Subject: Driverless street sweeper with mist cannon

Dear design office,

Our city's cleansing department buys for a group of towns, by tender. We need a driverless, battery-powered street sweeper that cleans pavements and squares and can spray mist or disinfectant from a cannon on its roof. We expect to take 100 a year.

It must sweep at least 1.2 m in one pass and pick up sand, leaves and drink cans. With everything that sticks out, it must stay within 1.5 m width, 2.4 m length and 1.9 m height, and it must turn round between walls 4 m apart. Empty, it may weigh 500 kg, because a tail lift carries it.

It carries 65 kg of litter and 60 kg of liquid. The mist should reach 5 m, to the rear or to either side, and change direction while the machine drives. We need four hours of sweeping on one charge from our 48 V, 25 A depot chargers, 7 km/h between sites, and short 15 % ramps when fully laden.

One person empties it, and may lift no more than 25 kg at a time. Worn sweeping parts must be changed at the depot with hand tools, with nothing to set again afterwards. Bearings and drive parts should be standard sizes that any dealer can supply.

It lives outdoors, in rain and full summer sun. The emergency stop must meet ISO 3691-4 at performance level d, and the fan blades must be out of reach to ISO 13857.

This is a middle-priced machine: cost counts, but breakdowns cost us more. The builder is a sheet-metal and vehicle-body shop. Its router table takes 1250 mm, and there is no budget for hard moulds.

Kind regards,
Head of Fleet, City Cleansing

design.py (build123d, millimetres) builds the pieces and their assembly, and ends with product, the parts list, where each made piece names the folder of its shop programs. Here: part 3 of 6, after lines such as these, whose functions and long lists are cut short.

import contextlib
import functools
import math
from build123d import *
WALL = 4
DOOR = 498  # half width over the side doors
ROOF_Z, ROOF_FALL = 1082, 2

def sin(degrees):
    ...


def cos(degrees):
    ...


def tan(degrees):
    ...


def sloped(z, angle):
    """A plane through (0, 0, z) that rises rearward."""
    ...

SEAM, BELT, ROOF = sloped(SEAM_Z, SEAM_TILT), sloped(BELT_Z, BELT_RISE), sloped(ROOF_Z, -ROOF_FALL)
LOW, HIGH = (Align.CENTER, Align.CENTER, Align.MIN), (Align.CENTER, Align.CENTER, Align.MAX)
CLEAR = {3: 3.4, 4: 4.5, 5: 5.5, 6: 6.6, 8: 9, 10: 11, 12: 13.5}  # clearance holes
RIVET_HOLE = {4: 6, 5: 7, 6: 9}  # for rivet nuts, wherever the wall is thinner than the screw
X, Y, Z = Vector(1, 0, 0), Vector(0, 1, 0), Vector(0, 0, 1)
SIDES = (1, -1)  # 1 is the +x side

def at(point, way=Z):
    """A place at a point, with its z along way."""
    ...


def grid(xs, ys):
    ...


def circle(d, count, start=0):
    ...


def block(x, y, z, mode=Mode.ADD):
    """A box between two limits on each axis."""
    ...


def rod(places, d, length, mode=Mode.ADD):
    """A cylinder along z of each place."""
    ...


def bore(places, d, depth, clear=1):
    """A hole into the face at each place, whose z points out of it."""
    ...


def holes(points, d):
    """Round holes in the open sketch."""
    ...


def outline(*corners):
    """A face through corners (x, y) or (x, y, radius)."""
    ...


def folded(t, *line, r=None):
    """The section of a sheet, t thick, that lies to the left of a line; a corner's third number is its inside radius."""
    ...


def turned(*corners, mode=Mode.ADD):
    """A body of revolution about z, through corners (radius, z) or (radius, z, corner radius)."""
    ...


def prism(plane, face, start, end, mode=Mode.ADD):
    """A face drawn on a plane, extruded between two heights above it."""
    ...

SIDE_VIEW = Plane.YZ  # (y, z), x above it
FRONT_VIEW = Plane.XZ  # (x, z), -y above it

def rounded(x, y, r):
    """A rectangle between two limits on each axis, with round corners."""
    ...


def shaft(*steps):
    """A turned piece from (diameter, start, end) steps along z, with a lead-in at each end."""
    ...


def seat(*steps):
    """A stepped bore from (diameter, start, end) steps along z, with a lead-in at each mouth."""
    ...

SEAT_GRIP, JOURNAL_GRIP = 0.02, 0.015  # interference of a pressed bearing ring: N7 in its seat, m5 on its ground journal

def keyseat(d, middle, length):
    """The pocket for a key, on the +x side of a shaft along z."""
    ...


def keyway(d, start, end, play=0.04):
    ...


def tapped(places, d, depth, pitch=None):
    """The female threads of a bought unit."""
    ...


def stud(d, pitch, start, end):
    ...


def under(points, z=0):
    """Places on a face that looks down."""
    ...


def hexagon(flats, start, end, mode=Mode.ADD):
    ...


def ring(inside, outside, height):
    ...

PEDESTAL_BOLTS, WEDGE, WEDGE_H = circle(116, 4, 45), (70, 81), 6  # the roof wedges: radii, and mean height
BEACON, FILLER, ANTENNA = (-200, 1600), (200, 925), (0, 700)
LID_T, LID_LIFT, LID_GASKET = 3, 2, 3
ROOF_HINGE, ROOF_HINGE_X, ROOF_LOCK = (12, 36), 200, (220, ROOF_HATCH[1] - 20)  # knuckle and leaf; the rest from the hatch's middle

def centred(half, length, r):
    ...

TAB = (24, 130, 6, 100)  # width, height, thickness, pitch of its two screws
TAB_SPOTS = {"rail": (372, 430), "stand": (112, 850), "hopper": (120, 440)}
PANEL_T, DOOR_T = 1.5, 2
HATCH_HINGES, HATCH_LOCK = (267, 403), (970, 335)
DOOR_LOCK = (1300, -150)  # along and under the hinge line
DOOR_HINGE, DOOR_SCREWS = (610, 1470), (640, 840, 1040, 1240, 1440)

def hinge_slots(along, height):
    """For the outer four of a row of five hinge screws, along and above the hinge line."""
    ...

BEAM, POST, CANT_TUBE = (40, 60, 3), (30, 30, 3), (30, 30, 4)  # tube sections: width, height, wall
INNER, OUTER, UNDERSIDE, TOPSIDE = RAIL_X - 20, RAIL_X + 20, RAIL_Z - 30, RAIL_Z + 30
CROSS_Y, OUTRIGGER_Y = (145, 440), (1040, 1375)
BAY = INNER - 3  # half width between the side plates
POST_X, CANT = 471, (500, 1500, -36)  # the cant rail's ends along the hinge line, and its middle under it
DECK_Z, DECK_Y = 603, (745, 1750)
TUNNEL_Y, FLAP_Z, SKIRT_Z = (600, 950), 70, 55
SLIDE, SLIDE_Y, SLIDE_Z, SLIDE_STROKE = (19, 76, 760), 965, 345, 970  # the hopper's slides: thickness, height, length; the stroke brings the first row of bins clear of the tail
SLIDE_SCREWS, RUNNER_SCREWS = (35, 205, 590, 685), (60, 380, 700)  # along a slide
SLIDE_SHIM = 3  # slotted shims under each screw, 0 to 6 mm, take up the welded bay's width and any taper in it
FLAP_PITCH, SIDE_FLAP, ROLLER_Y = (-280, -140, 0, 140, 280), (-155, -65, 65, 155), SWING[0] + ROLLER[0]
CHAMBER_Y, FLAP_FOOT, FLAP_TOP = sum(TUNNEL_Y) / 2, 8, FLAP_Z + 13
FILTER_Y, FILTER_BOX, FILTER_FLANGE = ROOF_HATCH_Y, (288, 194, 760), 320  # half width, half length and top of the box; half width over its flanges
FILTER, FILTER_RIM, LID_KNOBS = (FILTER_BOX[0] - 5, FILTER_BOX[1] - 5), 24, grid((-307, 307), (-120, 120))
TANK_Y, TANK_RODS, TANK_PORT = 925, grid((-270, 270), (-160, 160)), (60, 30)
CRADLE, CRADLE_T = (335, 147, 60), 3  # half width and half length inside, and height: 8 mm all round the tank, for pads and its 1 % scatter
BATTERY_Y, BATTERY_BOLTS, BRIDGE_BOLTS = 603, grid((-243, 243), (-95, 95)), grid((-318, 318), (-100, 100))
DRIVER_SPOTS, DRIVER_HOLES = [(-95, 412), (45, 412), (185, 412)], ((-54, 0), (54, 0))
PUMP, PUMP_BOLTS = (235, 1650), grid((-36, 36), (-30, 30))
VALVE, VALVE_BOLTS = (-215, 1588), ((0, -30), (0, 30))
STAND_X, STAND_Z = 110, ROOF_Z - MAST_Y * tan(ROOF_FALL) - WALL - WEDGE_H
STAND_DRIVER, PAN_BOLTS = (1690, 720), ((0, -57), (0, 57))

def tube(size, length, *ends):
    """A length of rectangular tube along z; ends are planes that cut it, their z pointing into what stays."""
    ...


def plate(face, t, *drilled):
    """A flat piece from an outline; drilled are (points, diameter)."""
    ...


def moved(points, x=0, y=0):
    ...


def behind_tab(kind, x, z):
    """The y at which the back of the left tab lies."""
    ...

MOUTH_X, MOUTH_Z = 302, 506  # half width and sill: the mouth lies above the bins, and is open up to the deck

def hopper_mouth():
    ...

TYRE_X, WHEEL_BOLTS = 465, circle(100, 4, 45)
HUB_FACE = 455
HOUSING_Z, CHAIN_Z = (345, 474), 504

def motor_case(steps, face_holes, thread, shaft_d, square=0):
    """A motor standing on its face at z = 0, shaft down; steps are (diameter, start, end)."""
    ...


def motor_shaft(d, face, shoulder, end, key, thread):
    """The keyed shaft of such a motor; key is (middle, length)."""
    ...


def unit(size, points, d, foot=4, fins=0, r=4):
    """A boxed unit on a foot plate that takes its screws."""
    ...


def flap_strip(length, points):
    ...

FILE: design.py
def make_cross_strip():
    return flap_strip(2 * BAY - 8, FLAP_PITCH)


def make_side_flap():
    """In (y, z): as long as the chamber. It meets the front flap, and under the tunnel's back the cross flap."""
    (front, rear), back = TUNNEL_Y, TUNNEL_Y[1] - 2.5
    face = outline((front, FLAP_FOOT, 2), (rear, FLAP_FOOT, 2), (rear, SKIRT_Z - 0.5), (back, SKIRT_Z - 0.5), (back, FLAP_TOP, 2), (front, FLAP_TOP, 2))
    return plate(face, 4, ([(CHAMBER_Y + v, FLAP_Z) for v in SIDE_FLAP], CLEAR[5]))


def make_side_strip():
    return flap_strip(2 * SIDE_FLAP[-1] + 28, SIDE_FLAP)


# ---------------------------------------------------------------- hopper, filter and suction fan
# The hopper is an open drawer on telescopic slides, with twelve bins of 8 L that are lifted out one by one: 21 kg each when heaped with wet sand.
# Pile strips under the deck wipe its side flanges; its front and back come square onto hollow seals in the last 3 mm, with about 100 N.
SEAL, SEAL_SQUEEZE, PILE = (12, 10), 3, (12, 11)  # width and height
HOPPER_X, HOPPER_FLANGE, HOPPER_Z, HOPPER_T, HOPPER_BACK_T = BAY - SLIDE_SHIM - SLIDE[0], BAY - 4, (296, 590), 1.2, 2
HOPPER_Y = (TUNNEL_Y[1] + SEAL[1] - SEAL_SQUEEZE, DECK_Y[1] + SEAL[1] - SEAL_SQUEEZE + HOPPER_BACK_T)
BIN, BIN_T, BIN_PITCH = (155, 263, 208), 1.5, (158, 265.5)
BIN_Y = (HOPPER_Y[0] + HOPPER_T + HOPPER_Y[1] - HOPPER_BACK_T) / 2


def make_hopper_tub():
    floor, rim = HOPPER_Z[0], HOPPER_Z[1] - HOPPER_T
    line = (-HOPPER_FLANGE, rim), (-HOPPER_X, rim), (-HOPPER_X, floor), (HOPPER_X, floor), (HOPPER_X, rim), (HOPPER_FLANGE, rim)
    with BuildPart() as tub:
        prism(FRONT_VIEW, folded(HOPPER_T, *line, r=1.5), HOPPER_BACK_T - HOPPER_Y[1], -HOPPER_T - HOPPER_Y[0])
        bore([at((s * HOPPER_X, SLIDE_Y + v, SLIDE_Z), X * s) for s in SIDES for v in RUNNER_SCREWS], CLEAR[6], 3)
    return tub.part


def make_hopper_front():
    return plate(rounded((-HOPPER_X, HOPPER_X), (HOPPER_Z[0], DECK_Z - 6), 2.7) - hopper_mouth(), HOPPER_T)


def make_hopper_back():
    return plate(rounded((-HOPPER_FLANGE, HOPPER_FLANGE), (HOPPER_Z[0], DECK_Z + 18), 3), HOPPER_BACK_T)


def make_bin():
    length, width, height = BIN
    with BuildPart() as trough:
        prism(SIDE_VIEW, folded(BIN_T, (-width / 2, height), (-width / 2, 0), (width / 2, 0), (width / 2, height)), BIN_T - length / 2, length / 2 - BIN_T)
    return trough.part


def make_bin_end():
    """Outside at x = 0; the fingers hook under its lip."""
    _, width, height = BIN
    with BuildPart() as end:
        prism(SIDE_VIEW, rounded((-width / 2, width / 2), (0, height - 3 * BIN_T), 2 * BIN_T), -BIN_T, 0)
        prism(FRONT_VIEW, folded(BIN_T, (0, height / 2), (0, height), (-28, height)), -70, 70)
    return end.part


def slide_holes(points, x, way):
    return [at((x, 0, z), way) for z in points]


def member_section(member, play=0):
    """A member's outline, with its head that runs in the next one out."""
    face, shoulder, crown, neck, head = member
    neck, head, shoulder, crown = neck + play, head + play, shoulder - play, crown + play
    return outline((face - play, -neck), (shoulder, -neck), (shoulder, -head), (crown, -head), (crown, head), (shoulder, head), (shoulder, neck), (face - play, neck))


RUNNER, SLIDE_MIDDLE = (0, 3.5, 7.4, 13, 18), (1, 7, 12.4, 24, 31)  # face, shoulder and crown from the drawer's side; half heights of neck and head
STAGE, STOP_LUG = SLIDE_STROKE / 2, (10, 25)


def stop_lugs(member, stroke=0):
    """The lugs on a member's crown; with a stroke, the grooves whose ends stop them."""
    play = 0.1 * bool(stroke)
    for s in SIDES:
        block((member[2] - 1, member[2] + 2.5 + play), (s * (8 - play), s * (16 + play)), (STOP_LUG[0], STOP_LUG[1] + stroke), Mode.SUBTRACT if stroke else Mode.ADD)


def make_hopper_slide():
    """The fixed member; z runs rearward, x = 0 on the drawer's side. The balls are not drawn"""
    thick, height, length = SLIDE
    with BuildPart() as member:
        prism(Plane.XY, rounded((4, thick), (-height / 2, height / 2), 3), 0, length)
        prism(Plane.XY, member_section(SLIDE_MIDDLE, 0.1), 0, length, Mode.SUBTRACT)
        stop_lugs(SLIDE_MIDDLE, STAGE)
        bore(slide_holes(SLIDE_SCREWS, thick, X), 6, 7)
    return member.part


def make_slide_middle():
    with BuildPart() as member:
        prism(Plane.XY, member_section(SLIDE_MIDDLE), 0, SLIDE[2])
        prism(Plane.XY, member_section(RUNNER, 0.1), 0, SLIDE[2], Mode.SUBTRACT)
        stop_lugs(RUNNER, STAGE)
        stop_lugs(SLIDE_MIDDLE)
    return member.part


def make_hopper_runner():
    with BuildPart() as member:
        prism(Plane.XY, member_section(RUNNER), 0, SLIDE[2])
        stop_lugs(RUNNER)
        bore(slide_holes(RUNNER_SCREWS, 0, -X), 6, 8)
    return member.part


def make_slide_shim():
    """Pushed up from below, astride the screw."""
    return plate(rounded((-25, 25), (-48, 22), 4) - rounded((-CLEAR[6] / 2, CLEAR[6] / 2), (-CLEAR[6] / 2, 30), CLEAR[6] / 2), SLIDE_SHIM)


def make_hopper_catch():
    """As the drawer is pushed home, the locking pin rides up the ramp and drops into the slot.
    When the pin is pulled, the seals push the drawer out by 3 mm, and the pin lands beside the slot."""
    top = BAY - 3.5 - HOPPER_X
    with BuildPart() as catch:
        prism(FRONT_VIEW, folded(2, (-75, 0), (-58, 0), (-14, top), (14, top), (58, 0), (75, 0)), -18, 18)
        prism(Plane.XY, centred(3.4, 7, 3.4), 0, top + 3, Mode.SUBTRACT)
    return catch.part


def make_plunger():
    """GN 617, M12 x 1.5; z = 0 under its collar. It can't be parked: its spring always drives the pin home."""
    with BuildPart() as body:
        rod([Pos()], 12, -15)
        hexagon(14, 0, 5)
        bore([(0, 0, 5)], 6.05, 21)
    return body.part


def make_plunger_pin():
    with BuildPart() as pin:
        shaft((6, -20.4, 5.1), (14, 5.1, 16), (25, 19, 27))
    return pin.part


def make_fascia_horn():
    x, z = TAB_SPOTS["hopper"]
    return plate(outline((HOPPER_Y[1], z - 110), *((behind_tab("hopper", x + 1.5, z + h), z + h) for h in (-38, 38)), (HOPPER_Y[1], z + 110)), 3)


def seal_section(wall=0):
    """A hollow D profile on its adhesive back."""
    half, top = SEAL[0] / 2 - wall, SEAL[1] - wall
    return outline((-half, wall), (half, wall), (half, top, half - 1), (-half, top, half - 1))


def make_mouth_seal():
    """In (x, z): under the sill, and up both sides to the deck."""
    x, z = MOUTH_X + SEAL[0] / 2 + 3, MOUTH_Z - SEAL[0] / 2 - 3
    with BuildPart() as seal:
        for wall, mode in ((0, Mode.ADD), (1.5, Mode.SUBTRACT)):
            prism(SIDE_VIEW, Pos(z, 0) * seal_section(wall), -x, x, mode)
            for s in SIDES:
                prism(FRONT_VIEW, Pos(s * x, 0) * seal_section(wall), 3 - DECK_Z, SEAL[0] / 2 - z, mode)
    return seal.part


def make_back_seal():
    with BuildPart() as seal:
        prism(SIDE_VIEW, seal_section() - seal_section(1.5), 2 - HOPPER_FLANGE, HOPPER_FLANGE - 2)
    return seal.part


def make_deck_seal():
    return plate(rounded((-PILE[0] / 2, PILE[0] / 2), (HOPPER_Y[0], DECK_Y[1] - 6), 0), PILE[1])


# To clean the filter: open the roof's hatch, pull the lid's plug, undo four knobs, lift the lid straight out by its handles, then the filter by its grips.
# The clamp that presses the filter on its gasket hangs from the lid on rubber mounts, and carries the shaker.
FILTER_H, FILTER_GASKET, FILTER_FOOT = 88, 6, 4  # its top over the deck; its gasket free, and fitted
CLAMP_T, CLAMP_POSTS, MOUNT_H = 4, grid((-240, 240), (-120, 120)), 15
CLAMP_PILLAR = FILTER_BOX[2] - DECK_Z - FILTER_H - CLAMP_T - MOUNT_H
SHAKER_X, SHAKER_BOLTS = -175, grid((-30, 30), (-18, 18))


def make_filter():
    """A pleated panel in its frame, with two grips; it drops into its box."""
    half, length = (size - FILTER_RIM for size in FILTER)
    grip = rounded((-55, 55), (FILTER_H - 8, FILTER_H + 34), 6) - rounded((-45, 45), (FILTER_H + 2, FILTER_H + 26), 10)
    with BuildPart() as panel:
        prism(Plane.XY, centred(*FILTER, 6) - centred(half, length, 0), FILTER_FOOT, FILTER_H)
        pleats = [(x, 8 + (FILTER_H - 24) * (k % 2)) for k, x in enumerate(range(-half - 7, half + 8, 14))]
        prism(FRONT_VIEW, outline(*pleats, *((x, z + 5) for x, z in pleats[::-1])), -length - 1, length + 1)
        for s in SIDES:
            prism(FRONT_VIEW, grip, s * length - 2 - 2 * s, s * length + 2 - 2 * s)
    return panel.part


def make_filter_gasket():
    return plate(centred(*(size - 2 for size in FILTER), 6) - centred(*(size - 14 for size in FILTER), 3), FILTER_GASKET)


def make_filter_clamp():
    """A frame on the filter's rim, with a bar across for the shaker."""
    frame = centred(*(size - 3 for size in FILTER), 10)
    for s in SIDES:
        frame -= rounded((-222, 222), (s * 28, s * (FILTER[1] - FILTER_RIM + 6)), 15)
    return plate(frame, CLAMP_T, (CLAMP_POSTS, CLEAR[6]), (moved(SHAKER_BOLTS, SHAKER_X), CLEAR[5]))


def make_clamp_pillar():
    return spacer(6, 10, CLAMP_PILLAR, 0)


def make_shaker():
    with BuildPart() as shaker:
        prism(Plane.XY, rounded((-38, 38), (-25, 25), 4), 0, 4)
        rod([at((0, -45, 25), Y)], 44, 90)
        bore([(x, y, 4) for x, y in SHAKER_BOLTS], CLEAR[5], 5, 0)
    return shaker.part


SCROLL, SCROLL_H, FAN_R = (-14, -8, 140), 75, 110  # centre and radius of the scroll, from the fan's axis
FAN_BOLTS, FAN_FACE = ((112, -118), (-140, -118), (112, 102), (-170, 102)), circle(70, 4, 45)
SHAKER_LEAD, LID_PLUG, LID_HANDLE_X = (-205, -70), (-205, 122), 262
LID_HANDLE_BOLTS = grid((-LID_HANDLE_X, LID_HANDLE_X), (-TAB[3] / 2, TAB[3] / 2))


def make_filter_lid():
    """Its plug's lead is too short for it to be lifted while the fan can run."""
    return plate(centred(FILTER_FLANGE, FILTER_BOX[1] + 6, 10), 3, ([(0, 0)], 130), (LID_KNOBS + CLAMP_POSTS, CLEAR[6]), ([*FAN_BOLTS, *LID_HANDLE_BOLTS], RIVET_HOLE[6]),
                 (moved([(y, x) for x, y in DRIVER_HOLES], *LID_PLUG), RIVET_HOLE[4]), ([SHAKER_LEAD], 12))


def make_knob():
    with BuildPart() as knob:
        turned((0, -16), (3, -16), (3, 0), (8, 0), (8, 12), (0, 12))
        prism(Plane.XY, outline(*((r * cos(36 * k), r * sin(36 * k), 4) for k in range(10) for r in [22 - 8 * (k % 2)])), 12, 24)
    return knob.part


def make_fan_scroll():
    """Rolled round from the tongue, then straight back to the outlet."""
    x, y, r = SCROLL
    arc = lambda radius, angles: Edge.make_three_point_arc(*((x + radius * cos(a), y + radius * sin(a)) for a in angles))
    tongue = [(x + radius * cos(105), y + radius * sin(105)) for radius in (r + 1.5, r)]
    wall = Wire([arc(r, (105, -20, -180)), *Wire.make_polygon([(x - r, y), (x - r, 175), (x - r - 1.5, 175), (x - r - 1.5, y)], close=False).edges(),
                 arc(r + 1.5, (-180, -20, 105)), Edge.make_line(*tongue)])
    with BuildPart() as scroll:
        prism(Plane.XY, Face(wall), 0, SCROLL_H)
    return scroll.part


def make_outlet_guard():
    """Closes the scroll from its tongue to its wall. The slots lie 30 mm and more from the blades; ISO 13857 asks 20."""
    x, y, r = SCROLL
    tongue = (x + (r + 1.5) * cos(105), y + (r + 1.5) * sin(105))
    slot = lambda middle: Pos(middle, SCROLL_H / 2) * centred(SCREEN_SLOT / 2, SCROLL_H / 2 - 6, SCREEN_SLOT / 2)
    with BuildPart() as guard:
        prism(Plane.XY, folded(1.5, tongue, (tongue[0], 175), (x - r, 175)), 0, SCROLL_H)
        for k in range(1, 10):
            prism(FRONT_VIEW, slot(x - r + k * (SCREEN_SLOT + 2)), -176, -172, Mode.SUBTRACT)
        for k in range(1, 4):
            prism(SIDE_VIEW, slot(tongue[1] + k * (SCREEN_SLOT + 2)), tongue[0] - 3, tongue[0] + 1, Mode.SUBTRACT)
    return guard.part


def make_fan_plate():
    return plate(rounded((-184, 134), (-156, 175), 22), 3, ([(0, 0)], 40.4), (FAN_FACE + list(FAN_BOLTS), CLEAR[6]))


def make_fan_spacer():
    return ring(7, 12, SCROLL_H)


def make_fan_motor():
    return motor_case(((40, -3, 0), (88, 0, 115), (70, 115, 130)), FAN_FACE, 6, 14)


def make_fan_motor_shaft():
    return motor_shaft(14, -3, -12, -43.5, (-28, 22), 5)


def fan_hub(d):
    """z = 0 on the motor's face, as on the shaft."""
    rod([Pos(0, 0, -44)], d, 32)


def fan_bore():
    bore([(0, 0, -12)], 14.02, 34)
    keyway(14, -45, -11)


def make_suction_wheel():
    """Nine backward-leaning blades between a back plate and a shroud."""
    blade = outline((62, 0), (FAN_R * cos(32), FAN_R * sin(32) - 1), (FAN_R * cos(32) - 2.4, FAN_R * sin(32) + 0.5), (59.6, 1.5))
    with BuildPart() as wheel:
        fan_hub(36)
        rod([Pos(0, 0, -16)], 2 * FAN_R, 4)
        turned((66, -76), (69, -76), (80, -68, 8), (FAN_R, -62), (FAN_R, -59), (78, -65, 11), (66, -73))
        for k in range(9):
            prism(Plane.XY, Rot(0, 0, 40 * k) * blade, -66, -16)
        fan_bore()
    return wheel.part

# ---------------------------------------------------------------- liquid
TANK, TANK_WALL = (330, 142, 375), 5  # half width, half length, height
TANK_NECK = (FILLER[0], FILLER[1] - TANK_Y - 1.8)
TANK_PORTS = [at((s * (TANK[0] - (TANK[2] / 2 - TANK_PORT[1]) * tan(1.5)), *TANK_PORT), (s * cos(1.5), 0, -sin(1.5))) for s in SIDES]  # outlet and drain
TANK_BAR, TANK_BAR_HALF, TIE_ROD = (30, 20, 3), 171, 425
TANK_PAD, TANK_PAD_FITTED = 10, 7  # sponge rubber keeps the bars pressing as the tank shrinks and creeps
CRADLE_PAD, CRADLE_PAD_Z = 12, 38
CRADLE_PADS = [at((s * CRADLE[0], -30, CRADLE_PAD_Z), -X * s) for s in SIDES], [at((x, s * CRADLE[1], CRADLE_PAD_Z), -Y * s) for s in SIDES for x in (-220, 0, 220)]
LEVEL_SWITCH = (-100, 0, TANK[2])


def tank_body(wall):
    half, length, height = TANK
    with BuildPart() as tank:
        for way in SIDES:
            extrude(Plane.XY.offset(height / 2) * rounded((wall - half, half - wall), (wall - length, length - wall), 40 - wall), amount=height / 2 - wall, dir=Z * way, taper=1.5)
        fillet([*tank.edges().group_by(Axis.Z)[0], *tank.edges().group_by(Axis.Z)[-1]], 14 - wall)
        with BuildSketch(Plane.XY.offset(height - wall - 1)):
            with Locations(TANK_NECK):
                Circle(32 - wall)
        extrude(amount=26, taper=3)
        fillet(tank.edges().group_by(Axis.Z)[-1], 7 - wall)
        fillet([e for e in tank.edges().filter_by(GeomType.CIRCLE) if e.is_closed and e.center().Z < height + 1], 3 + wall)
    return tank.part


def make_tank():
    with BuildPart() as tank:
        add(tank_body(0))
        add(tank_body(TANK_WALL), mode=Mode.SUBTRACT)
        bore([(*TANK_NECK, TANK[2] + 25)], 44, 8)
        bore([LEVEL_SWITCH, *TANK_PORTS], 19, 8)
    return tank.part


BARB = ((7.4, -12), (8.7, -8.5), (8.3, -7.6), (8.3, 0))  # a stem that pushes into a grommet and squeezes its wall by a fifth


def make_tank_fitting():
    with BuildPart() as fitting:
        turned((4, -12), *BARB, (13, 0), (13, 6), (6, 8), (6, 26), (4, 26))
    return fitting.part


def make_drain_cock():
    with BuildPart() as cock:
        turned((0, -12), *BARB, (13, 0), (13, 6), (9, 8), (9, 30), (0, 30))
        block((-3, 3), (-18, 18), (24, 32))
    return cock.part


def make_level_switch():
    with BuildPart() as switch:
        turned((0, -335), (7, -335), (7, -305), (4, -305), (4, -12), *BARB, (14, 0), (14, 12), (0, 12))
    return switch.part


def make_tank_bar():
    with BuildPart() as bar:
        add(tube(TANK_BAR, 2 * TANK_BAR_HALF))
        bore([at((0, 10, TANK_BAR_HALF + y), Y) for _, y in TANK_RODS[:2]], CLEAR[6], 21)
    return bar.part


def make_tank_pad():
    return plate(centred(10, 120, 3), TANK_PAD)


def make_cradle_pad():
    return plate(centred(60, 18, 3), CRADLE_PAD)


def make_tie_rod():
    with BuildPart() as tie:
        shaft((6, -TIE_ROD, 0))
    return tie.part


def make_filler():
    """A deck filler with its cap; its spout plugs into the grommet of the tank's neck."""
    with BuildPart() as filler:
        turned((17, -67), (18, -67), (19, -62), (19, -24), (22, -22), (22, 0), (34, 0), (33, 4), (26, 5), (25, 11, 3), (0, 12), (0, 6), (17, 6))
    return filler.part


def make_pump():
    """Diaphragm pump on rubber feet, with a strainer on its inlet."""
    with BuildPart() as pump:
        prism(Plane.XY, rounded((-45, 45), (-39, 39), 8), 0, 6)
        block((-18, 18), (-30, 30), (6, 20))
        rod([at((0, -40, 44), Y)], 60, 115)
        prism(FRONT_VIEW, rounded((-30, 30), (12, 78), 14), 40, 80)
        rod([at((-48, -62, 45), X)], 14, 96)
        rod([Pos(60, -62, 14)], 34, 50)
        bore([(x, y, 6) for x, y in PUMP_BOLTS], CLEAR[5], 7, 0)
    return pump.part


def make_valve():
    with BuildPart() as valve:
        add(unit((30, 40, 28), VALVE_BOLTS, 5))
        rod([Pos(0, 0, 28)], 28, 34)
        rod([at((-30, 0, 16), X)], 14, 60)
    return valve.part


# ---------------------------------------------------------------- mist cannon
PAN, TILT = -11, 39
FOOT_Z, PEDESTAL_TOP, PEDESTAL_R = STAND_Z + WALL + 2 * WEDGE_H + LID_LIFT, 1176, 88
PEDESTAL_SKIRT, PEDESTAL_GAP = 4, 1.5  # the yoke turns so far over the pedestal
PEDESTAL_H = PEDESTAL_TOP - PEDESTAL_GAP - FOOT_Z
PAN_HOUSING, PAN_HOUSING_BOLTS, YOKE_BOLTS = 104, circle(68, 4), grid((-27, 27), (-12, 12))
TILT_PIVOT, TRUNNION = (36, 1260), (107, 130)  # behind the pan axis and high; along and under the barrel's axis
CLAMP_R, CLAMP_ANGLE, LUG_X, LUG_T = 36, -20, 6, 8
SHIM_T, CHEEK_T, CHEEK_TAB = 1, 5, (-35, -15)  # the barrel drops in with 1 mm to spare on each side, which shims then fill
CHEEK_X = LUG_X + LUG_T + SHIM_T + 0.04
PIVOT_SPACER, MAST_SLEEVE, TORQUE_BUSH = 2 * LUG_X - 0.4, 14, (16, 12, 2)  # the bush: diameter, length, and the gap it leaves under the stand
BARREL, BARREL_T = ((30, 108), (358, 69)), 2  # (along, outside radius) at each end
RIM_R, GUARD_TURN, SCREEN_SLOT = 132, 26, 8
GUARD_BOLTS = circle(242, 4, GUARD_TURN - 90)
MOUTH_R, MOUTH_END, RING_R, RING_S = 103, 405, 80, 378
RING_POSTS, RING_INLET = circle(2 * RING_R, 3, -80), (0, RING_R)
PIPE_THREAD = (9.73, 0.907)  # G 1/8
VANE_S, THROAT_R, MOUTH_FOOT, COLLAR_TURN = 103, BARREL[1][1] - BARREL_T, 96, 359.9
CONE_S, CONE_SEAM = (BARREL[0][0] + 0.3, BARREL[1][0] + BARREL_T), 45  # the rolled cone's ends, and where its weld lies
IMPELLER_R, IMPELLER_HUB, THROAT_PITCH, NOZZLE_LEAN = 97.5, 50, 26.8, 35


def make_roof_wedge():
    """One is bonded on the roof and one under it, outside all five holes, so that the pan axis stands upright.
    They slide with the hood between stand and pan foot, and leave it 5 mm round the sleeves"""
    with BuildPart() as wedge:
        turned((WEDGE[0], 0), (WEDGE[1], 0), (WEDGE[1], 2 * WEDGE_H), (WEDGE[0], 2 * WEDGE_H))
        split(bisect_by=sloped(WEDGE_H, ROOF_FALL), keep=Keep.BOTTOM)
    return wedge.part


def make_mast_gasket():
    """On the upper wedge; the pan foot squeezes it by a third, and it slides under the foot"""
    return ring(2 * WEDGE[0], 2 * WEDGE[1], LID_GASKET)


def make_mast_sleeve():
    """Stands the pan foot on the steel of the stand, so that its screws clamp no plastic"""
    return ring(CLEAR[8], MAST_SLEEVE, FOOT_Z - STAND_Z)


COVER_SCREWS = [at((x, y, 4), (x, y, 0)) for x, y in circle(2 * PEDESTAL_R, 4)]


def make_pan_foot():
    with BuildPart() as foot:
        add(plate(Face(Wire.make_circle(PEDESTAL_R - 1.7)), 8, ([(0, 0)], 50), (PEDESTAL_BOLTS, CLEAR[8]), (PAN_HOUSING_BOLTS, CLEAR[6])))
        bore(COVER_SCREWS, 4, 14)
    return foot.part


def make_pan_housing():
    with BuildPart() as housing:
        shaft((80, 0, PAN_HOUSING))
        seat((55 - SEAT_GRIP, 0, 13), (49, 13, PAN_HOUSING - 13), (55 - SEAT_GRIP, PAN_HOUSING - 13, PAN_HOUSING))
        bore(under(PAN_HOUSING_BOLTS), 6, 16)
    return housing.part


def make_pan_spindle():
    """Hollow, for the hose and the fan's cable; z = 0 on the foot's top."""
    top = PEDESTAL_TOP - FOOT_Z - 8
    with BuildPart() as spindle:
        shaft((28, -80, -10), (30, -10, PAN_HOUSING - 17), (30 + JOURNAL_GRIP, PAN_HOUSING - 14, PAN_HOUSING), (37, PAN_HOUSING, top - 10), (72, top - 10, top))
        seat((16, -80, top))
        bore([(x, y, top) for x, y in YOKE_BOLTS], 6, 11)
        keyseat(28, -56, 36)
    return spindle.part


def make_pedestal():
    with BuildPart() as cover:
        revolve(Plane.XZ * folded(1.5, (PEDESTAL_R, -PEDESTAL_SKIRT), (PEDESTAL_R, PEDESTAL_H, 44), (38, PEDESTAL_H)), Axis.Z)
        bore(COVER_SCREWS, CLEAR[4], 3)
    return cover.part


def make_pan_gearmotor():
    """Its top at z = 0; the motor points forward. It centres itself on the spindle, and rubber bushes in its two ears take the torque."""
    with BuildPart() as case:
        prism(Plane.XY, rounded((-44, 70), (-46, 46), 14), -52, 0)
        rod([at((44, -46, -27), -Y)], 46, 110)
        prism(Plane.XY, centred(13, PAN_BOLTS[1][1] + 13, 12), -9, 0)
        bore([(0, 0, 0)], 42.1, 53)
        bore([(x, y, 0) for x, y in PAN_BOLTS], TORQUE_BUSH[0] - 0.04, 10)
    return case.part


def make_pan_gearmotor_hub():
    with BuildPart() as hub:
        turned((14.02, -52), (21, -52), (21, -0.3), (14.02, -0.3))
        keyway(28, -52, 0)
    return hub.part


def make_yoke_base():
    """Its slots locate the cheeks for welding."""
    with BuildPart() as base:
        with BuildSketch():
            Circle(38)
            holes([(0, 0)], 19)
            holes(YOKE_BOLTS, CLEAR[6])
            with Locations([(s * (CHEEK_X + CHEEK_T / 2), TILT_PIVOT[0] + sum(CHEEK_TAB) / 2) for s in SIDES]):
                Rectangle(CHEEK_T + 0.2, CHEEK_TAB[1] - CHEEK_TAB[0] + 0.2, mode=Mode.SUBTRACT)
        extrude(amount=5)
    return base.part


def clamp_spot(angle):
    return CLAMP_R * cos(angle), CLAMP_R * sin(angle)


def make_yoke_cheek():
    """In (y, z) about the tilt pivot; the clamp's screw runs in the curved slot, whose ends stop the barrel."""
    foot = PEDESTAL_TOP + 5 - TILT_PIVOT[1]
    with BuildPart() as cheek:
        with BuildSketch():
            add(outline((-46, foot), (-4, foot), (52, -36, 30), (52, 10, 12), (-12, 18, 14)))
            add(rounded(CHEEK_TAB, (foot - 4, foot), 0))
            holes([(0, 0)], 10.5)
            SlotArc(Edge.make_three_point_arc(*(clamp_spot(CLAMP_ANGLE + a) for a in (-TILT, -15, 45 - TILT))), 8.4, mode=Mode.SUBTRACT)
        extrude(amount=CHEEK_T)
    return cheek.part


def barrel_r(s):
    (s0, r0), (s1, r1) = BARREL
    return r0 + (r1 - r0) * (s - s0 - BARREL_T) / (s1 - s0)


def make_barrel_lug():
    """About the tilt pivot, x along the barrel and y toward its axis."""
    edge = lambda s: (s - TRUNNION[0], TRUNNION[1] - math.sqrt(barrel_r(s) ** 2 - LUG_X ** 2))
    x, y = clamp_spot(CLAMP_ANGLE - TILT)
    face = outline(edge(80), (-15, -12, 14), (x - 6, y - 16, 12), (x + 18, y - 8, 12), edge(175))
    return plate(face, LUG_T, ([(0, 0)], 10.5), ([(x, y)], 8))


def make_pivot_spacer():
    return ring(11, 16, PIVOT_SPACER)


def make_clamp_lever():
    with BuildPart() as lever:
        turned((0, -16), (4, -16), (4, 0), (9, 0), (9, 26), (0, 26))
        prism(FRONT_VIEW, outline((0, 14), (50, 24, 3), (50, 32, 3), (0, 26)), -5, 5)
    return lever.part


BARREL_GLAND = at((0, barrel_r(250), 250), (0, BARREL[1][0] - BARREL[0][0], BARREL[0][1] - BARREL[1][1]))


def make_barrel():
    """A cone, open at both ends; z along the air's way, from the guard's face; +y is its underside."""
    with BuildPart() as barrel:
        revolve(Rot(0, 0, CONE_SEAM) * (Plane.XZ * folded(BARREL_T, *((barrel_r(s), s) for s in CONE_S))), Axis.Z, COLLAR_TURN)
        bore([BARREL_GLAND], 12, 4)
    return barrel.part


def make_barrel_flange():
    return plate(Face(Wire.make_circle(RIM_R)), BARREL_T, ([(0, 0)], 2 * BARREL[0][1] + 0.5), (GUARD_BOLTS, CLEAR[5]))


def make_mouth():
    floor = BARREL[1][0] + BARREL_T
    with BuildPart() as cup:
        revolve(Plane.XZ * folded(BARREL_T, (THROAT_R, floor), (MOUTH_FOOT, floor, 4), (MOUTH_R, MOUTH_END)), Axis.Z)
        bore([(x, y, floor + BARREL_T) for x, y in RING_POSTS], CLEAR[4], 3)
        bore([(*RING_INLET, floor + BARREL_T)], 16, 3)
    return cup.part


def make_guard():
    radii = (19, 45, 67, 91, 108)
    with BuildPart() as guard:
        with BuildSketch():
            Circle(RIM_R - 2)
            Circle(radii[-1], mode=Mode.SUBTRACT)
            for r in radii[:-1]:
                add(Face(Wire.make_circle(r + 1.5), [Wire.make_circle(r - 1.5)]))
            with PolarLocations((radii[0] + radii[-1] + 2) / 2, 8, GUARD_TURN):
                Rectangle(radii[-1] + 2 - radii[0], 3)
            holes(GUARD_BOLTS, CLEAR[5])
        extrude(amount=3)
    return guard.part


def screen(outside, slotted, *drilled):
    """Rings and spokes with slots too narrow for a finger, out to a radius."""
    with BuildPart() as piece:
        with BuildSketch():
            Circle(outside)
            for r in range(slotted - SCREEN_SLOT, 15, -SCREEN_SLOT - 2):
                add(Face(Wire.make_circle(r + SCREEN_SLOT), [Wire.make_circle(r)]), mode=Mode.SUBTRACT)
            with PolarLocations(slotted / 2 + 8, 8, GUARD_TURN):
                Rectangle(slotted - 12, 3)
            for points, d in drilled:
                holes(points, d)
        extrude(amount=1)
    return piece.part


def make_finger_screen():
    """Lies black behind the guard, whose rings are wide enough for a finger"""
    return screen(RIM_R - 3, 108, (GUARD_BOLTS, CLEAR[5]))


def make_throat_screen():
    """Keeps hands out of the mouth, 270 mm from the blades, and leaves four fifths of it open; the nozzle ring's posts clamp it"""
    with BuildPart() as piece:
        with BuildSketch():
            Circle(RING_R + 7)
            Circle(THROAT_R, mode=Mode.SUBTRACT)
            with GridLocations(THROAT_PITCH, 0, 4, 1):
                Rectangle(2.5, 2 * THROAT_R + 4)
            with GridLocations(0, THROAT_PITCH, 1, 4):
                Rectangle(2 * THROAT_R + 4, 2.5)
            holes(RING_POSTS, CLEAR[4])
            holes([RING_INLET], 20)
        extrude(amount=1)
    return piece.part


def make_intake_collar():
    with BuildPart() as collar:
        revolve(Plane.XZ * rounded((113, 115), (4, BARREL[0][0]), 0), Axis.Z, COLLAR_TURN)
    return collar.part


def make_guard_spacer():
    return ring(6, 8, BARREL[0][0] - 4)


def make_vane():
    """In (radius, along)."""
    inside = lambda s: (barrel_r(s) - BARREL_T - 0.05, s)
    return plate(outline((46, VANE_S), inside(VANE_S), inside(VANE_S + 70), (46, VANE_S + 70)), 3)


def make_motor_disc():
    return plate(Face(Wire.make_circle(IMPELLER_HUB + 4)), 3, ([(0, 0)], 40.4), (FAN_FACE, CLEAR[6]))


def make_cannon_impeller():
    """Seven twisted blades; z = 0 on the motor's face. At 5500 rpm its tips run at 56 m/s, for 500 Pa and 0.3 m3/s: a jet of 25 m/s."""
    with BuildPart() as wheel:
        fan_hub(36)
        turned((17, -15), (17, -12), (IMPELLER_HUB, -12), (IMPELLER_HUB, -46), (IMPELLER_HUB - 4, -46), (IMPELLER_HUB - 4, -15))
        sections = [Plane((r, 0, -29), (0, cos(pitch), sin(pitch)), X) * Wire.make_polygon([(-c, -1.2), (c, -1.2), (c, 1.2), (-c, 1.2)])
                    for r, pitch, c in ((IMPELLER_HUB - 3.5, 44, 19), (72, 29, 26), (IMPELLER_R + 1, 21, 29))]
        blade = Solid.make_loft(sections, ruled=True)
        add([Rot(0, 0, 360 * k / 7) * blade for k in range(7)])
        rod([Pos(0, 0, -50)], 2 * IMPELLER_R, 50, Mode.INTERSECT)
        fan_bore()
    return wheel.part


# on the ring's skin; each leans inward, so that its tip stands in the rim of the jet
NOZZLES = [Rot(0, 0, 60 * k) * Pos(RING_R, 0, 0) * Rot(0, -NOZZLE_LEAN, 0) * Pos(0, 0, 5.2) for k in range(6)]


def make_nozzle_ring():
    """A hoop of tube; the weld that closes its butted ends is not drawn"""
    with BuildPart() as hoop:
        revolve(Rot(0, 0, 30) * (Plane.XZ * Pos(RING_R, 0) * Face(Wire.make_circle(5), [Wire.make_circle(4)])), Axis.Z, 359.98)
        bore(NOZZLES + under([RING_INLET], -5), 5, 3)
    return hoop.part


def make_nozzle_boss():
    with BuildPart() as boss:
        shaft((4.9, -2, 0), (14, 0, 14))
        bore([(0, 0, 14)], PIPE_THREAD[0], 10)
        bore([(0, 0, 4)], 3, 8)
    return boss.part


def make_ring_post():
    with BuildPart() as piece:
        shaft((10, 0, 10))
        bore([(0, 0, 10)], 4, 11)
    return piece.part


def make_nozzle():
    with BuildPart() as nozzle:
        turned((0, -6), (PIPE_THREAD[0] / 2, -6), (PIPE_THREAD[0] / 2, 0), (5, 0), (5, 5), (3, 8), (0, 8))
        hexagon(12, 0, 4)
        bore([(0, 0, 8)], 1, 15)
    return nozzle.part


def make_hose_fitting():
    with BuildPart() as fitting:
        turned((2.5, -6), (PIPE_THREAD[0] / 2, -6), (PIPE_THREAD[0] / 2, 0), (6.5, 0), (6.5, 18), (4, 18), (4, 4), (2.5, 4))
    return fitting.part


def make_grommet(inside=8, hole=12):
    """The lip that snaps behind the wall is not drawn"""
    r = hole / 2 + 0.05
    with BuildPart() as grommet:
        turned((inside / 2, -4.8), (r, -4.8), (r, 0.3), (r + 2.5, 0.3), (r + 2.5, 2.5, 1), (inside / 2, 2.5))
    return grommet.part


MAST_LEADS = ((-4.5, 7), (4, 8))  # the fan's cable and the hose in the spindle: place across it, and diameter


def make_mast_grommet():
    """Shuts the spindle's top, squeezed by the yoke's hole. Its own holes are drawn as the leads stretch them"""
    with BuildPart() as grommet:
        add(make_grommet(0, 19.5))
        for x, d in MAST_LEADS:
            bore([(x, 0, 2.5)], d, 8)
    return grommet.part


# ---------------------------------------------------------------- hinges, locks and fittings, bought
def hatch_leaf(way, knuckles, d=9, reach=24, step_down=0):
    """The hinge's axis is z, half a knuckle over the panel in y; the leaf lies toward way."""
    foot, face = -d / 2, 2.5 - d / 2
    with BuildPart() as leaf:
        block((way * (d / 2 + 0.5), way * reach), (foot - step_down, face), (-34, 34))
        for start, end in knuckles:
            block((0, way * (d / 2 + 1.5)), (foot, face), (start, end))
            rod([Pos(0, 0, start)], d, end - start)
        if len(knuckles) > 1:
            rod([Pos(0, 0, -34)], d - 5, 68)
        else:
            bore([(0, 0, 34)], d - 4.9, 68)
        bore([at((way * (reach - 10), face, z), Y) for z in (-22, 22)], CLEAR[4], 3 + step_down)
    return leaf.part


OUTER_KNUCKLES, INNER_KNUCKLE = ((-34, -14.1), (14.1, 34)), ((-14, 14),)


def make_hatch_hinge():
    return hatch_leaf(-1, OUTER_KNUCKLES)


def make_hatch_hinge_leaf():
    return hatch_leaf(1, INNER_KNUCKLE)


def make_roof_hinge():
    return hatch_leaf(-1, OUTER_KNUCKLES, *ROOF_HINGE, LID_LIFT + LID_T)


def make_roof_hinge_leaf():
    return hatch_leaf(1, INNER_KNUCKLE, *ROOF_HINGE)


HINGE_X = DOOR - 0.5
HINGE_HALF, HINGE_SCREWS = (DOOR_HINGE[1] - DOOR_HINGE[0]) / 2, [y - DOOR_SCREWS[2] for y in DOOR_SCREWS]
FIXED_KNUCKLES = [(y - 46, y + 46) for y in range(-384, 385, 192)]


def make_door_hinge():
    """A continuous friction hinge about y; x points out of the vehicle."""
    back = POST_X + 15 - HINGE_X
    with BuildPart() as leaf:
        block((back, back + 2), (-HINGE_HALF, HINGE_HALF), (-45, -7))
        rod([at((0, -HINGE_HALF, 0), Y)], 3.5, 2 * HINGE_HALF)
        for start, end in FIXED_KNUCKLES:
            prism(FRONT_VIEW, outline((back, -8), (back + 2, -8), (back + 2, -3), (0, -1), (0, 1), (back, -1.5)), -end, -start)
            rod([at((0, start, 0), Y)], 7.4, end - start)
        bore([at((back + 2, 0, CANT[2]), X)], CLEAR[4], 3)
        prism(SIDE_VIEW, hinge_slots(HINGE_SCREWS, CANT[2]), back - 1, back + 3, Mode.SUBTRACT)
    return leaf.part


def make_door_hinge_leaf():
    face = DOOR - DOOR_T - HINGE_X
    with BuildPart() as leaf:
        block((face - 4, face), (-HINGE_HALF, HINGE_HALF), (-26, -5))
        for (_, start), (end, _) in zip(FIXED_KNUCKLES, FIXED_KNUCKLES[1:]):
            block((face - 3, face), (start + 0.2, end - 0.2), (-6, -1))
            rod([at((0, start + 0.2, 0), Y)], 7.4, end - start - 0.4)
        bore([at((0, HINGE_HALF, 0), Y)], 3.52, 2 * HINGE_HALF)
        bore([at((face, y, -17), X) for y in HINGE_SCREWS], 4, 5)
    return leaf.part


CAM_DEPTH, CAM_PLAY, BUFFER_SPOT, SWITCH_SPOT = 18.2, 0.6, (-41, -31), (-54, -62)
STRIKER_T, BUFFER_H = 4, 13.5  # a shut door squeezes its buffer by 1.9, a hatch by 1.4
STRIKER_DEPTH = CAM_DEPTH - CAM_PLAY - STRIKER_T  # its face, behind the skin
HATCH_STRIKER = (OUTRIGGER_Y[0] - POST[0] / 2, HATCH_LOCK[1])
DOOR_STRIKER = (OUTRIGGER_Y[1] - POST[0] / 2, BELT.from_local_coords((0, *DOOR_LOCK)).Z)


def make_lock():
    with BuildPart() as lock:
        turned((5.05, -CAM_DEPTH + 0.1), (11, -CAM_DEPTH + 0.1), (11, 0), (14, 0), (13, 3), (5.05, 3))
    return lock.part


def make_lock_handle():
    """Its loop stands along y while the cam points along x."""
    with BuildPart() as handle:
        rod([Pos(0, 0, -CAM_DEPTH)], 10, CAM_DEPTH + 3.1)
        block((-3.5, 3.5), (-3.5, 3.5), (-CAM_DEPTH - 2.8, -CAM_DEPTH))
        prism(SIDE_VIEW, rounded((-22, 22), (3.1, 19), 4) - rounded((-17, 17), (7, 15), 2), -4, 4)
        bore(under([(0, 0)], -CAM_DEPTH - 2.8), 5, 12)
    return handle.part


def make_lock_cam():
    return plate(rounded((-10, 45), (-10, 10), 9) - rounded((-3.6, 3.6), (-3.6, 3.6), 0), 3)


def make_buffer():
    with BuildPart() as buffer:
        turned((0, 0), (5, 0), (4.5, BUFFER_H, 2), (0, BUFFER_H))
    return buffer.part


def make_pull_handle():
    half = TAB[3] / 2
    with BuildPart() as handle:
        prism(SIDE_VIEW, outline((-half - 9, 0), (half + 9, 0), (half + 9, 8), (half - 8, 8), (half - 12, 40, 12), (12 - half, 40, 12), (8 - half, 8), (-half - 9, 8))
              - outline((17 - half, -1), (half - 17, -1), (half - 20, 31, 6), (20 - half, 31, 6)), -8, 8)
        bore([(0, s * half, 8) for s in SIDES], CLEAR[6], 9, 0)
    return handle.part


def panel_fitting(depth, *front):
    """A fitting with an M22 barrel; front is its profile outside the panel."""
    with BuildPart() as fitting:
        turned((0, -depth), (11, -depth), (11, 0), *front, (0, front[-1][1]))
    return fitting.part


def make_stop_button():
    return panel_fitting(45, (15, 0), (15, 10), (10, 10), (10, 18), (20, 18), (20, 30, 8), (8, 30))


def make_reset_button():
    return panel_fitting(35, (14, 0), (14, 6), (9, 6), (9, 8))


def make_charge_socket():
    return panel_fitting(35, (24, 0), (24, 22, 4), (10, 22))


def make_isolator():
    with BuildPart() as switch:
        add(panel_fitting(55, (26, 0), (26, 8), (12, 12)))
        prism(FRONT_VIEW, rounded((-24, 24), (8, 32), 5), -5, 5)
    return switch.part


def make_sonar():
    return panel_fitting(30, (14, 0), (13, 3))


SWITCH_DEPTH = 32


def make_guard_switch():
    """Closes only on its own tag, so that no door, hatch or drawer stands open while anything is driven"""
    return panel_fitting(SWITCH_DEPTH, (14, 0), (13, 4))


def make_switch_tag():
    with BuildPart() as tag:
        turned((0, 0), (13, 0), (12, 4), (0, 4))
    return tag.part


def make_antenna():
    return panel_fitting(18, (45, 0), (44, 18, 14), (10, 20))


# ---------------------------------------------------------------- electrics
BATTERY = (460, 256, 240)
BRIDGE_X, BRIDGE_Z = 288, 748
BOX, BOX_Y, BOX_Z = (280, 160, 109.5), 578, BRIDGE_Z + 15  # half width, half length, height
PILLAR, BOX_GASKET, BOX_CORNER = 110, 5, 8
ISOLATORS = grid((-250, 250), (-55, 125))
BOARD, BOARD_SPOT = (230, 130), (-125, -75)
BOARD_HOLES = grid((-109, 109), (-59, 59)) + grid((-80, -20, 62), (-22, 22))
# the board's plugs: where the middle of each lies; those left of the drive relay's are on the rail that the stop cuts
PLUGS = {name: (x, 56 * side) for side, row in (
    (-1, {"right lift": -91, "roller lift": -67, "left lift": -43, "right bar": -4, "left bar": 14, "right lamp": 32, "left lamp": 50, "front bus": 72, "supply": 94}),
    (1, {"pan": -91, "pump": -69, "valve": -52, "shaker": -35, "drive relay": -20, "beacon": 0, "box fan": 18, "rear bus": 38, "level": 60, "relay": 84})) for name, x in row.items()}
# place on the box's floor, size, screws
BOX_UNITS = {"Computer": ((115, -65), (190, 140, 62), grid((-103, 103), (-50, 50))), "Converter 24 V": ((-150, 70), (70, 84, 36), ((0, -50), (0, 50))),
             "Converter 12 V": ((-60, 70), (70, 84, 36), ((0, -50), (0, 50))), "Safety relay": ((25, 75), (45, 84, 70), ((0, -50), (0, 50))),
             "Navigation unit": ((130, 80), (70, 60, 30), ((-43, 0), (43, 0))), "Drive relay": ((-222, 55), (40, 50, 45), ((0, -32), (0, 32)))}
BOX_SCREWS = [p for spot, _, points in BOX_UNITS.values() for p in moved(points, *spot)]
# side, place on the bridge's leg in (y, z), size, screws
LEG_UNITS = {"Traction controller": (-1, (603, 620), (170, 130, 58), grid((-93, 93), (-45, 45))), "Contactor": (1, (545, 660), (56, 56, 66), ((-36, 0), (36, 0))),
             "Main fuse": (1, (665, 700), (70, 30, 30), ((-43, 0), (43, 0))), "Fuse block": (1, (610, 560), (130, 70, 36), ((-73, 0), (73, 0))),
             "Stop receiver": (-1, (535, 715), (70, 36, 28), ((-43, 0), (43, 0))), "Harness plug": (-1, (660, 715), (92, 36, 34), DRIVER_HOLES)}
LEG_SPOTS = [(name, spot) for name, (_, spot, _, _) in LEG_UNITS.items()] + [("Contactor", (665, 640))]  # two contactors in series
# a filter fan in the left wall blows along the computer's fins, and the air leaves by a filter in the right one: 95 W warm its 45 m3/h by 7 K
BOX_VENTS, VENT_BORE, VENT_SCREWS = [at((s * BOX[0], -65, 51), X * s) for s in SIDES], 76, grid((-35.75, 35.75), (-35.75, 35.75))
GLANDS = [at((x, -BOX[1], 55), -Y) for x in (-200, -140, -80, -20, 40)] + [at((s * BOX[0], 100, 70), X * s) for s in SIDES]


def make_battery():
    with BuildPart() as battery:
        add(unit(BATTERY, BATTERY_BOLTS, 6, r=10))
        rod([Pos(x, -90, BATTERY[2]) for x in (-180, 180)], 22, 14)
    return battery.part


def leg_holes(name, spot):
    (s, _, _, points), (y, z) = LEG_UNITS[name], spot
    return [at((s * BRIDGE_X, y + a, z + b), X * s) for a, b in points]


def make_bridge():
    """Spans the battery; carries the electronics box on top and the power switchgear on its legs."""
    foot, inside = TOPSIDE + 3, BRIDGE_X - 3
    with BuildPart() as bridge:
        prism(FRONT_VIEW, folded(3, (-335, foot), (-inside, foot), (-inside, BRIDGE_Z - 3), (inside, BRIDGE_Z - 3), (inside, foot), (335, foot)), -BATTERY_Y - 128, -BATTERY_Y + 128)
        bore([(x, y + BATTERY_Y, foot + 3) for x, y in BRIDGE_BOLTS], CLEAR[6], 4)
        bore([(x, y + BOX_Y, BRIDGE_Z) for x, y in ISOLATORS], CLEAR[6], 4)
        prism(Plane.XY, rounded((-190, 190), (BATTERY_Y - 85, BATTERY_Y + 85), 25), BRIDGE_Z - 4, BRIDGE_Z + 1, Mode.SUBTRACT)
        bore([p for unit_spot in LEG_SPOTS for p in leg_holes(*unit_spot)], RIVET_HOLE[4], 4)
    return bridge.part


def pan(half, length, height, t):
    """A tray folded up on four sides, with relieved corners."""
    with BuildPart() as tray:
        prism(FRONT_VIEW, folded(t, (-half, height), (-half, 0), (half, 0), (half, height)), 2 * t + 2 - length, length - 2 * t - 2)
        prism(SIDE_VIEW, folded(t, (-length, height), (-length, 0), (length, 0), (length, height)), 2 * t + 2 - half, half - 2 * t - 2)
    return tray.part


def make_electronics_box():
    with BuildPart() as box:
        add(pan(*BOX, 3))
        bore([(x, y, 3) for x, y in ISOLATORS], CLEAR[6], 4)
        bore([(x, y, 3) for x, y in BOX_SCREWS], RIVET_HOLE[4], 4)
        bore([(x, y, 3) for x, y in moved(BOARD_HOLES, *BOARD_SPOT)], 3, 4)
        bore(GLANDS, 25.5, 4)
        bore(BOX_VENTS, VENT_BORE, 4)
        bore([vent * Pos(x, y) for vent in BOX_VENTS for x, y in VENT_SCREWS], CLEAR[4], 4)
    return box.part


def make_box_corner():
    """Welded into each of the box's open corners."""
    with BuildPart() as corner:
        Box(BOX_CORNER, BOX_CORNER, BOX[2], align=LOW)
    return corner.part


def make_box_lid():
    with BuildPart() as lid:
        add(pan(BOX[0] + 4, BOX[1] + 4, 18, 1.5))
        bore([(x, y, 1.5) for x, y in grid((-250, 250), [-y for _, y in ISOLATORS[:2]])], CLEAR[6], 3)
    return lid.part


def make_box_gasket():
    return plate(rounded((-BOX[0], BOX[0]), (-BOX[1], BOX[1]), 3) - rounded((12 - BOX[0], BOX[0] - 12), (12 - BOX[1], BOX[1] - 12), 3), BOX_GASKET)


def make_rubber_mount():
    with BuildPart() as mount:
        shaft((6, -12, 0), (22, 0, MOUNT_H), (6, MOUNT_H, MOUNT_H + 12))
    return mount.part


def spacer(d, flats, length, tail):
    with BuildPart() as piece:
        hexagon(flats, 0, length)
        bore([(0, 0, length)], d, 2.4 * d)
        if tail:
            rod([Pos()], d, -tail)
        else:
            bore(under([(0, 0)]), d, 2.4 * d)
    return piece.part


def make_lid_pillar():
    return spacer(6, 10, PILLAR, 0)


def make_board_pillar():
    return spacer(3, 5.5, 10, 5)


def make_gland():
    with BuildPart() as gland:
        turned((0, -8), (12.5, -8), (12.5, 0), (14, 0), (14, 20, 4), (0, 20))
        hexagon(29, 0, 5)
        bore([(0, 0, 20)], 19, 29)
    return gland.part


def make_controller_board():
    return plate(rounded((-BOARD[0] / 2, BOARD[0] / 2), (-BOARD[1] / 2, BOARD[1] / 2), 3), 1.6, (BOARD_HOLES, 3.2))


def make_motor_driver():
    return unit((92, 72, 34), DRIVER_HOLES, 4, fins=7)


def make_computer():
    return unit(*BOX_UNITS["Computer"][1:], 4, fins=13)


def make_converter():
    return unit(*BOX_UNITS["Converter 12 V"][1:], 4, fins=7)


def make_safety_relay():
    return unit(*BOX_UNITS["Safety relay"][1:], 4)


def make_navigation_unit():
    return unit(*BOX_UNITS["Navigation unit"][1:], 4)


def make_traction_controller():
    return unit(*LEG_UNITS["Traction controller"][2:], 4, fins=11)


def make_contactor():
    return unit(*LEG_UNITS["Contactor"][2:], 4, r=26)


def make_main_fuse():
    return unit(*LEG_UNITS["Main fuse"][2:], 4)


def make_fuse_block():
    return unit(*LEG_UNITS["Fuse block"][2:], 4)


def make_drive_relay():
    return unit(*BOX_UNITS["Drive relay"][1:], 4)


def make_stop_receiver():
    return unit(*LEG_UNITS["Stop receiver"][2:], 4)


def make_harness_plug():
    return unit(*LEG_UNITS["Harness plug"][2:], 4)


def louvre(height):
    """The housing of the box's fan or filter; rotor and mat are not drawn"""
    with BuildPart() as housing:
        prism(Plane.XY, centred(42, 42, 5), 0, 4)
        rod([Pos()], VENT_BORE + 4, height)
        bore(under([(0, 0)]), VENT_BORE, height - 2)
        for y in range(-28, 29, 7):
            prism(Plane.XY, Pos(0, y) * centred(math.sqrt(35 ** 2 - y ** 2), 2.5, 2.5), height - 3, height, Mode.SUBTRACT)
        bore([(x, y, 4) for x, y in VENT_SCREWS], CLEAR[4], 5, 0)
    return housing.part


def make_box_fan():
    return louvre(44)


def make_box_filter():
    return louvre(14)


CLIP_LOOP = (18, 10)  # the cable's middle: beside the screw, and off the face


def make_cable_clip():
    with BuildPart() as clip:
        prism(Plane.XY, rounded((-7, 7), (-8, CLIP_LOOP[0]), 3), 0, 2)
        rod([at((-7, *CLIP_LOOP), X)], 19.8, 14)
        bore([at((7, *CLIP_LOOP), X)], 16, 14)
        bore([(0, 0, 2)], CLEAR[6], 3)
    return clip.part


# ---------------------------------------------------------------- the pieces
STEEL, BRIGHT, STAINLESS, SHEET_ALLOY, ALLOY = "mild steel S235", "steel C45", "stainless steel 304", "aluminium 5052-H32", "aluminium 6061-T6"
BLACK, SILVER, GREY, ORANGE, RED, ZINC = "black paint", "#c3c7cf paint", "#7d8894 paint", "#f05a1e paint", "#d8242f paint", "zinc steel"
CHASSIS = ("Rail left", "Rail right", "Cross tube", "Rear beam", "Front outrigger", "Outrigger", "Axle post", "Axle seat", "Front post", "Rear post", "Cant rail",
           "Trim carrier", "Mid stay", "Rear stay", "Stay cap", "Striker", "Front stay", "Front hood stay", "Rear hood stay", "Nose plate", "Tail tab", "Side plate left", "Side plate right",
           "Tunnel hood", "Tunnel back", "Deck", "Cable tray", "Tank stop", "Tank wall", "Steering plate", "Stop post", "Battery tray", "Arm hanger", "Lift lug", "Roller lug", "Filter wall",
           "Filter side", "Stand leg", "Stand top", "Pin boss")
MADE = {
    (STEEL, BLACK): (*CHASSIS, "Fork crown", "Fork leg", "Servo stand", "Roller door", "Brush arm", "Arm lug", "Swivel plate", "Swing hub", "Drive arm", "Lift lever", "Idler arm",
                     "Fan scroll", "Outlet guard", "Fan plate", "Tank bar", "Bridge", "Finger screen"),
    (STEEL, ZINC): ("Kingpin housing", "Stop arm", "Axle spacer", "Pulley spacer", "Brush hub", "Roller housing", "Cross strip", "Side strip", "Pan foot", "Fan spacer", "Pivot spacer", "Guard sleeve",
                    "Mast sleeve"),
    ("brass C360", "brass"): ("Swivel sleeve",),
    ("spring steel", ZINC): ("Swivel spring",),
    (BRIGHT, ZINC): ("Kingpin", "Front axle", "Arm pin", "Clevis pin", "Swing shaft", "Drive hub", "Idler hub", "Pan spindle"),
    (STEEL, RED): ("Yoke base", "Yoke cheek"),
    (ALLOY, "aluminium"): ("Pan housing", "Guard spacer", "Box corner"),
    (SHEET_ALLOY, "aluminium"): ("Electronics box", "Box lid", "Filter lid", "Filter clamp", "Bin", "Bin end"),
    (SHEET_ALLOY, RED): ("Barrel", "Barrel flange", "Mouth", "Guard", "Intake collar", "Vane", "Motor disc", "Barrel lug"),
    (SHEET_ALLOY, SILVER): ("Roof rail left", "Roof rail right", "Pedestal"),
    (SHEET_ALLOY, GREY): ("Roof lid", "Filter hatch"),
    (SHEET_ALLOY, "#8f949b paint"): ("Side door left", "Side door right"),
    (STEEL, ORANGE): ("Side panel left", "Side panel right", "Panel hook", "Mid hook", "Hatch"),
    (STAINLESS, "stainless steel"): ("Hopper tub", "Hopper front", "Hopper back", "Hopper catch", "Fascia horn", "Fascia tab", "Nozzle ring", "Nozzle boss", "Ring post", "Throat screen",
                                     "Lid bush", "Shell bush"),
    ("ASA", SILVER): ("Nose", "Shoulder trim", "Tail", "Hopper fascia"),
    ("ASA", GREY): ("Hood", "Rear hood", "Hood strap", "Rib strip"),
    ("ASA", ORANGE): ("Wheel cover",),
    ("acetal (POM)", "white plastic"): ("Arm bush", "Pivot block"),
    ("PA12", "black plastic"): ("Roof wedge", "Lock keeper", "Steering cover", "Belt guard"),
    ("HDPE", "white plastic"): ("Tank",),
    ("rubber NR", "black rubber"): ("Front flap", "Cross flap", "Side flap"),
    ("rubber EPDM", "black rubber"): ("Lidar gasket", "Beacon gasket"),
    ("foam", "black foam"): ("Box gasket", "Lid gasket", "Hatch gasket", "Mast gasket", "Tank pad", "Cradle pad"),
    ("FR4", "green plastic"): ("Controller board",),
}
PIECES = {name: {"folder": name.lower().replace(" ", "_"), "material": material, "finish": finish} for (material, finish), names in MADE.items() for name in names}
PIECES["Kingpin"]["threads"] = stud(30, 1.5, HOUSING_Z[1] - 1, HOUSING_Z[1] + 10)
PIECES["Pin boss"]["threads"] = tapped([(0, 0, 12)], 12, 12, 1.5)
PIECES["Pan spindle"]["threads"] = stud(30, 1.5, -10, 1)


def bought(name, finish, material=None, **parts):
    """A unit that is sold as such; each of its parts is a piece, with its grams, and its threads or own finish if it has them."""
    for piece, given in parts.items():
        grams, *more = given if isinstance(given, tuple) else (given,)
        entry = PIECES[piece.replace("_", " ")] = {"bought": name, "finish": finish, "grams": grams} | ({"material": material} if material else {})
        entry.update({"finish" if isinstance(m, str) else "threads": m for m in more})


def face_threads(points, d):
    return tapped(under(points), d, 14)


def end_thread(end, d):
    return tapped(under([(0, 0)], end), d, 2.5 * d)


CASE, PLASTIC = "#2b2d30 paint", "black plastic"
PANEL_THREAD = stud(22, 1.5, 0, -17)
bought("transaxle with brushless motor 48 V 1200 W, 25:1 differential, spring brake and encoder", CASE, Transaxle=26000,
       Half_shaft=(3800, "steel", tapped([(x, y, HUB_FACE) for x, y in WHEEL_BOLTS], 12, 15)))
bought("wheel 350 x 100, solid tyre on a steel rim", "black rubber", Rear_tyre=5400, Rear_rim=(3000, "grey paint"))
bought("wheel 300 x 80, polyurethane tyre on a cast rim", "black rubber", Front_tyre=3000, Front_rim=(2400, "aluminium"))
bought("taper roller bearing 32006", "steel", Taper_cone=110, Taper_cup=60)
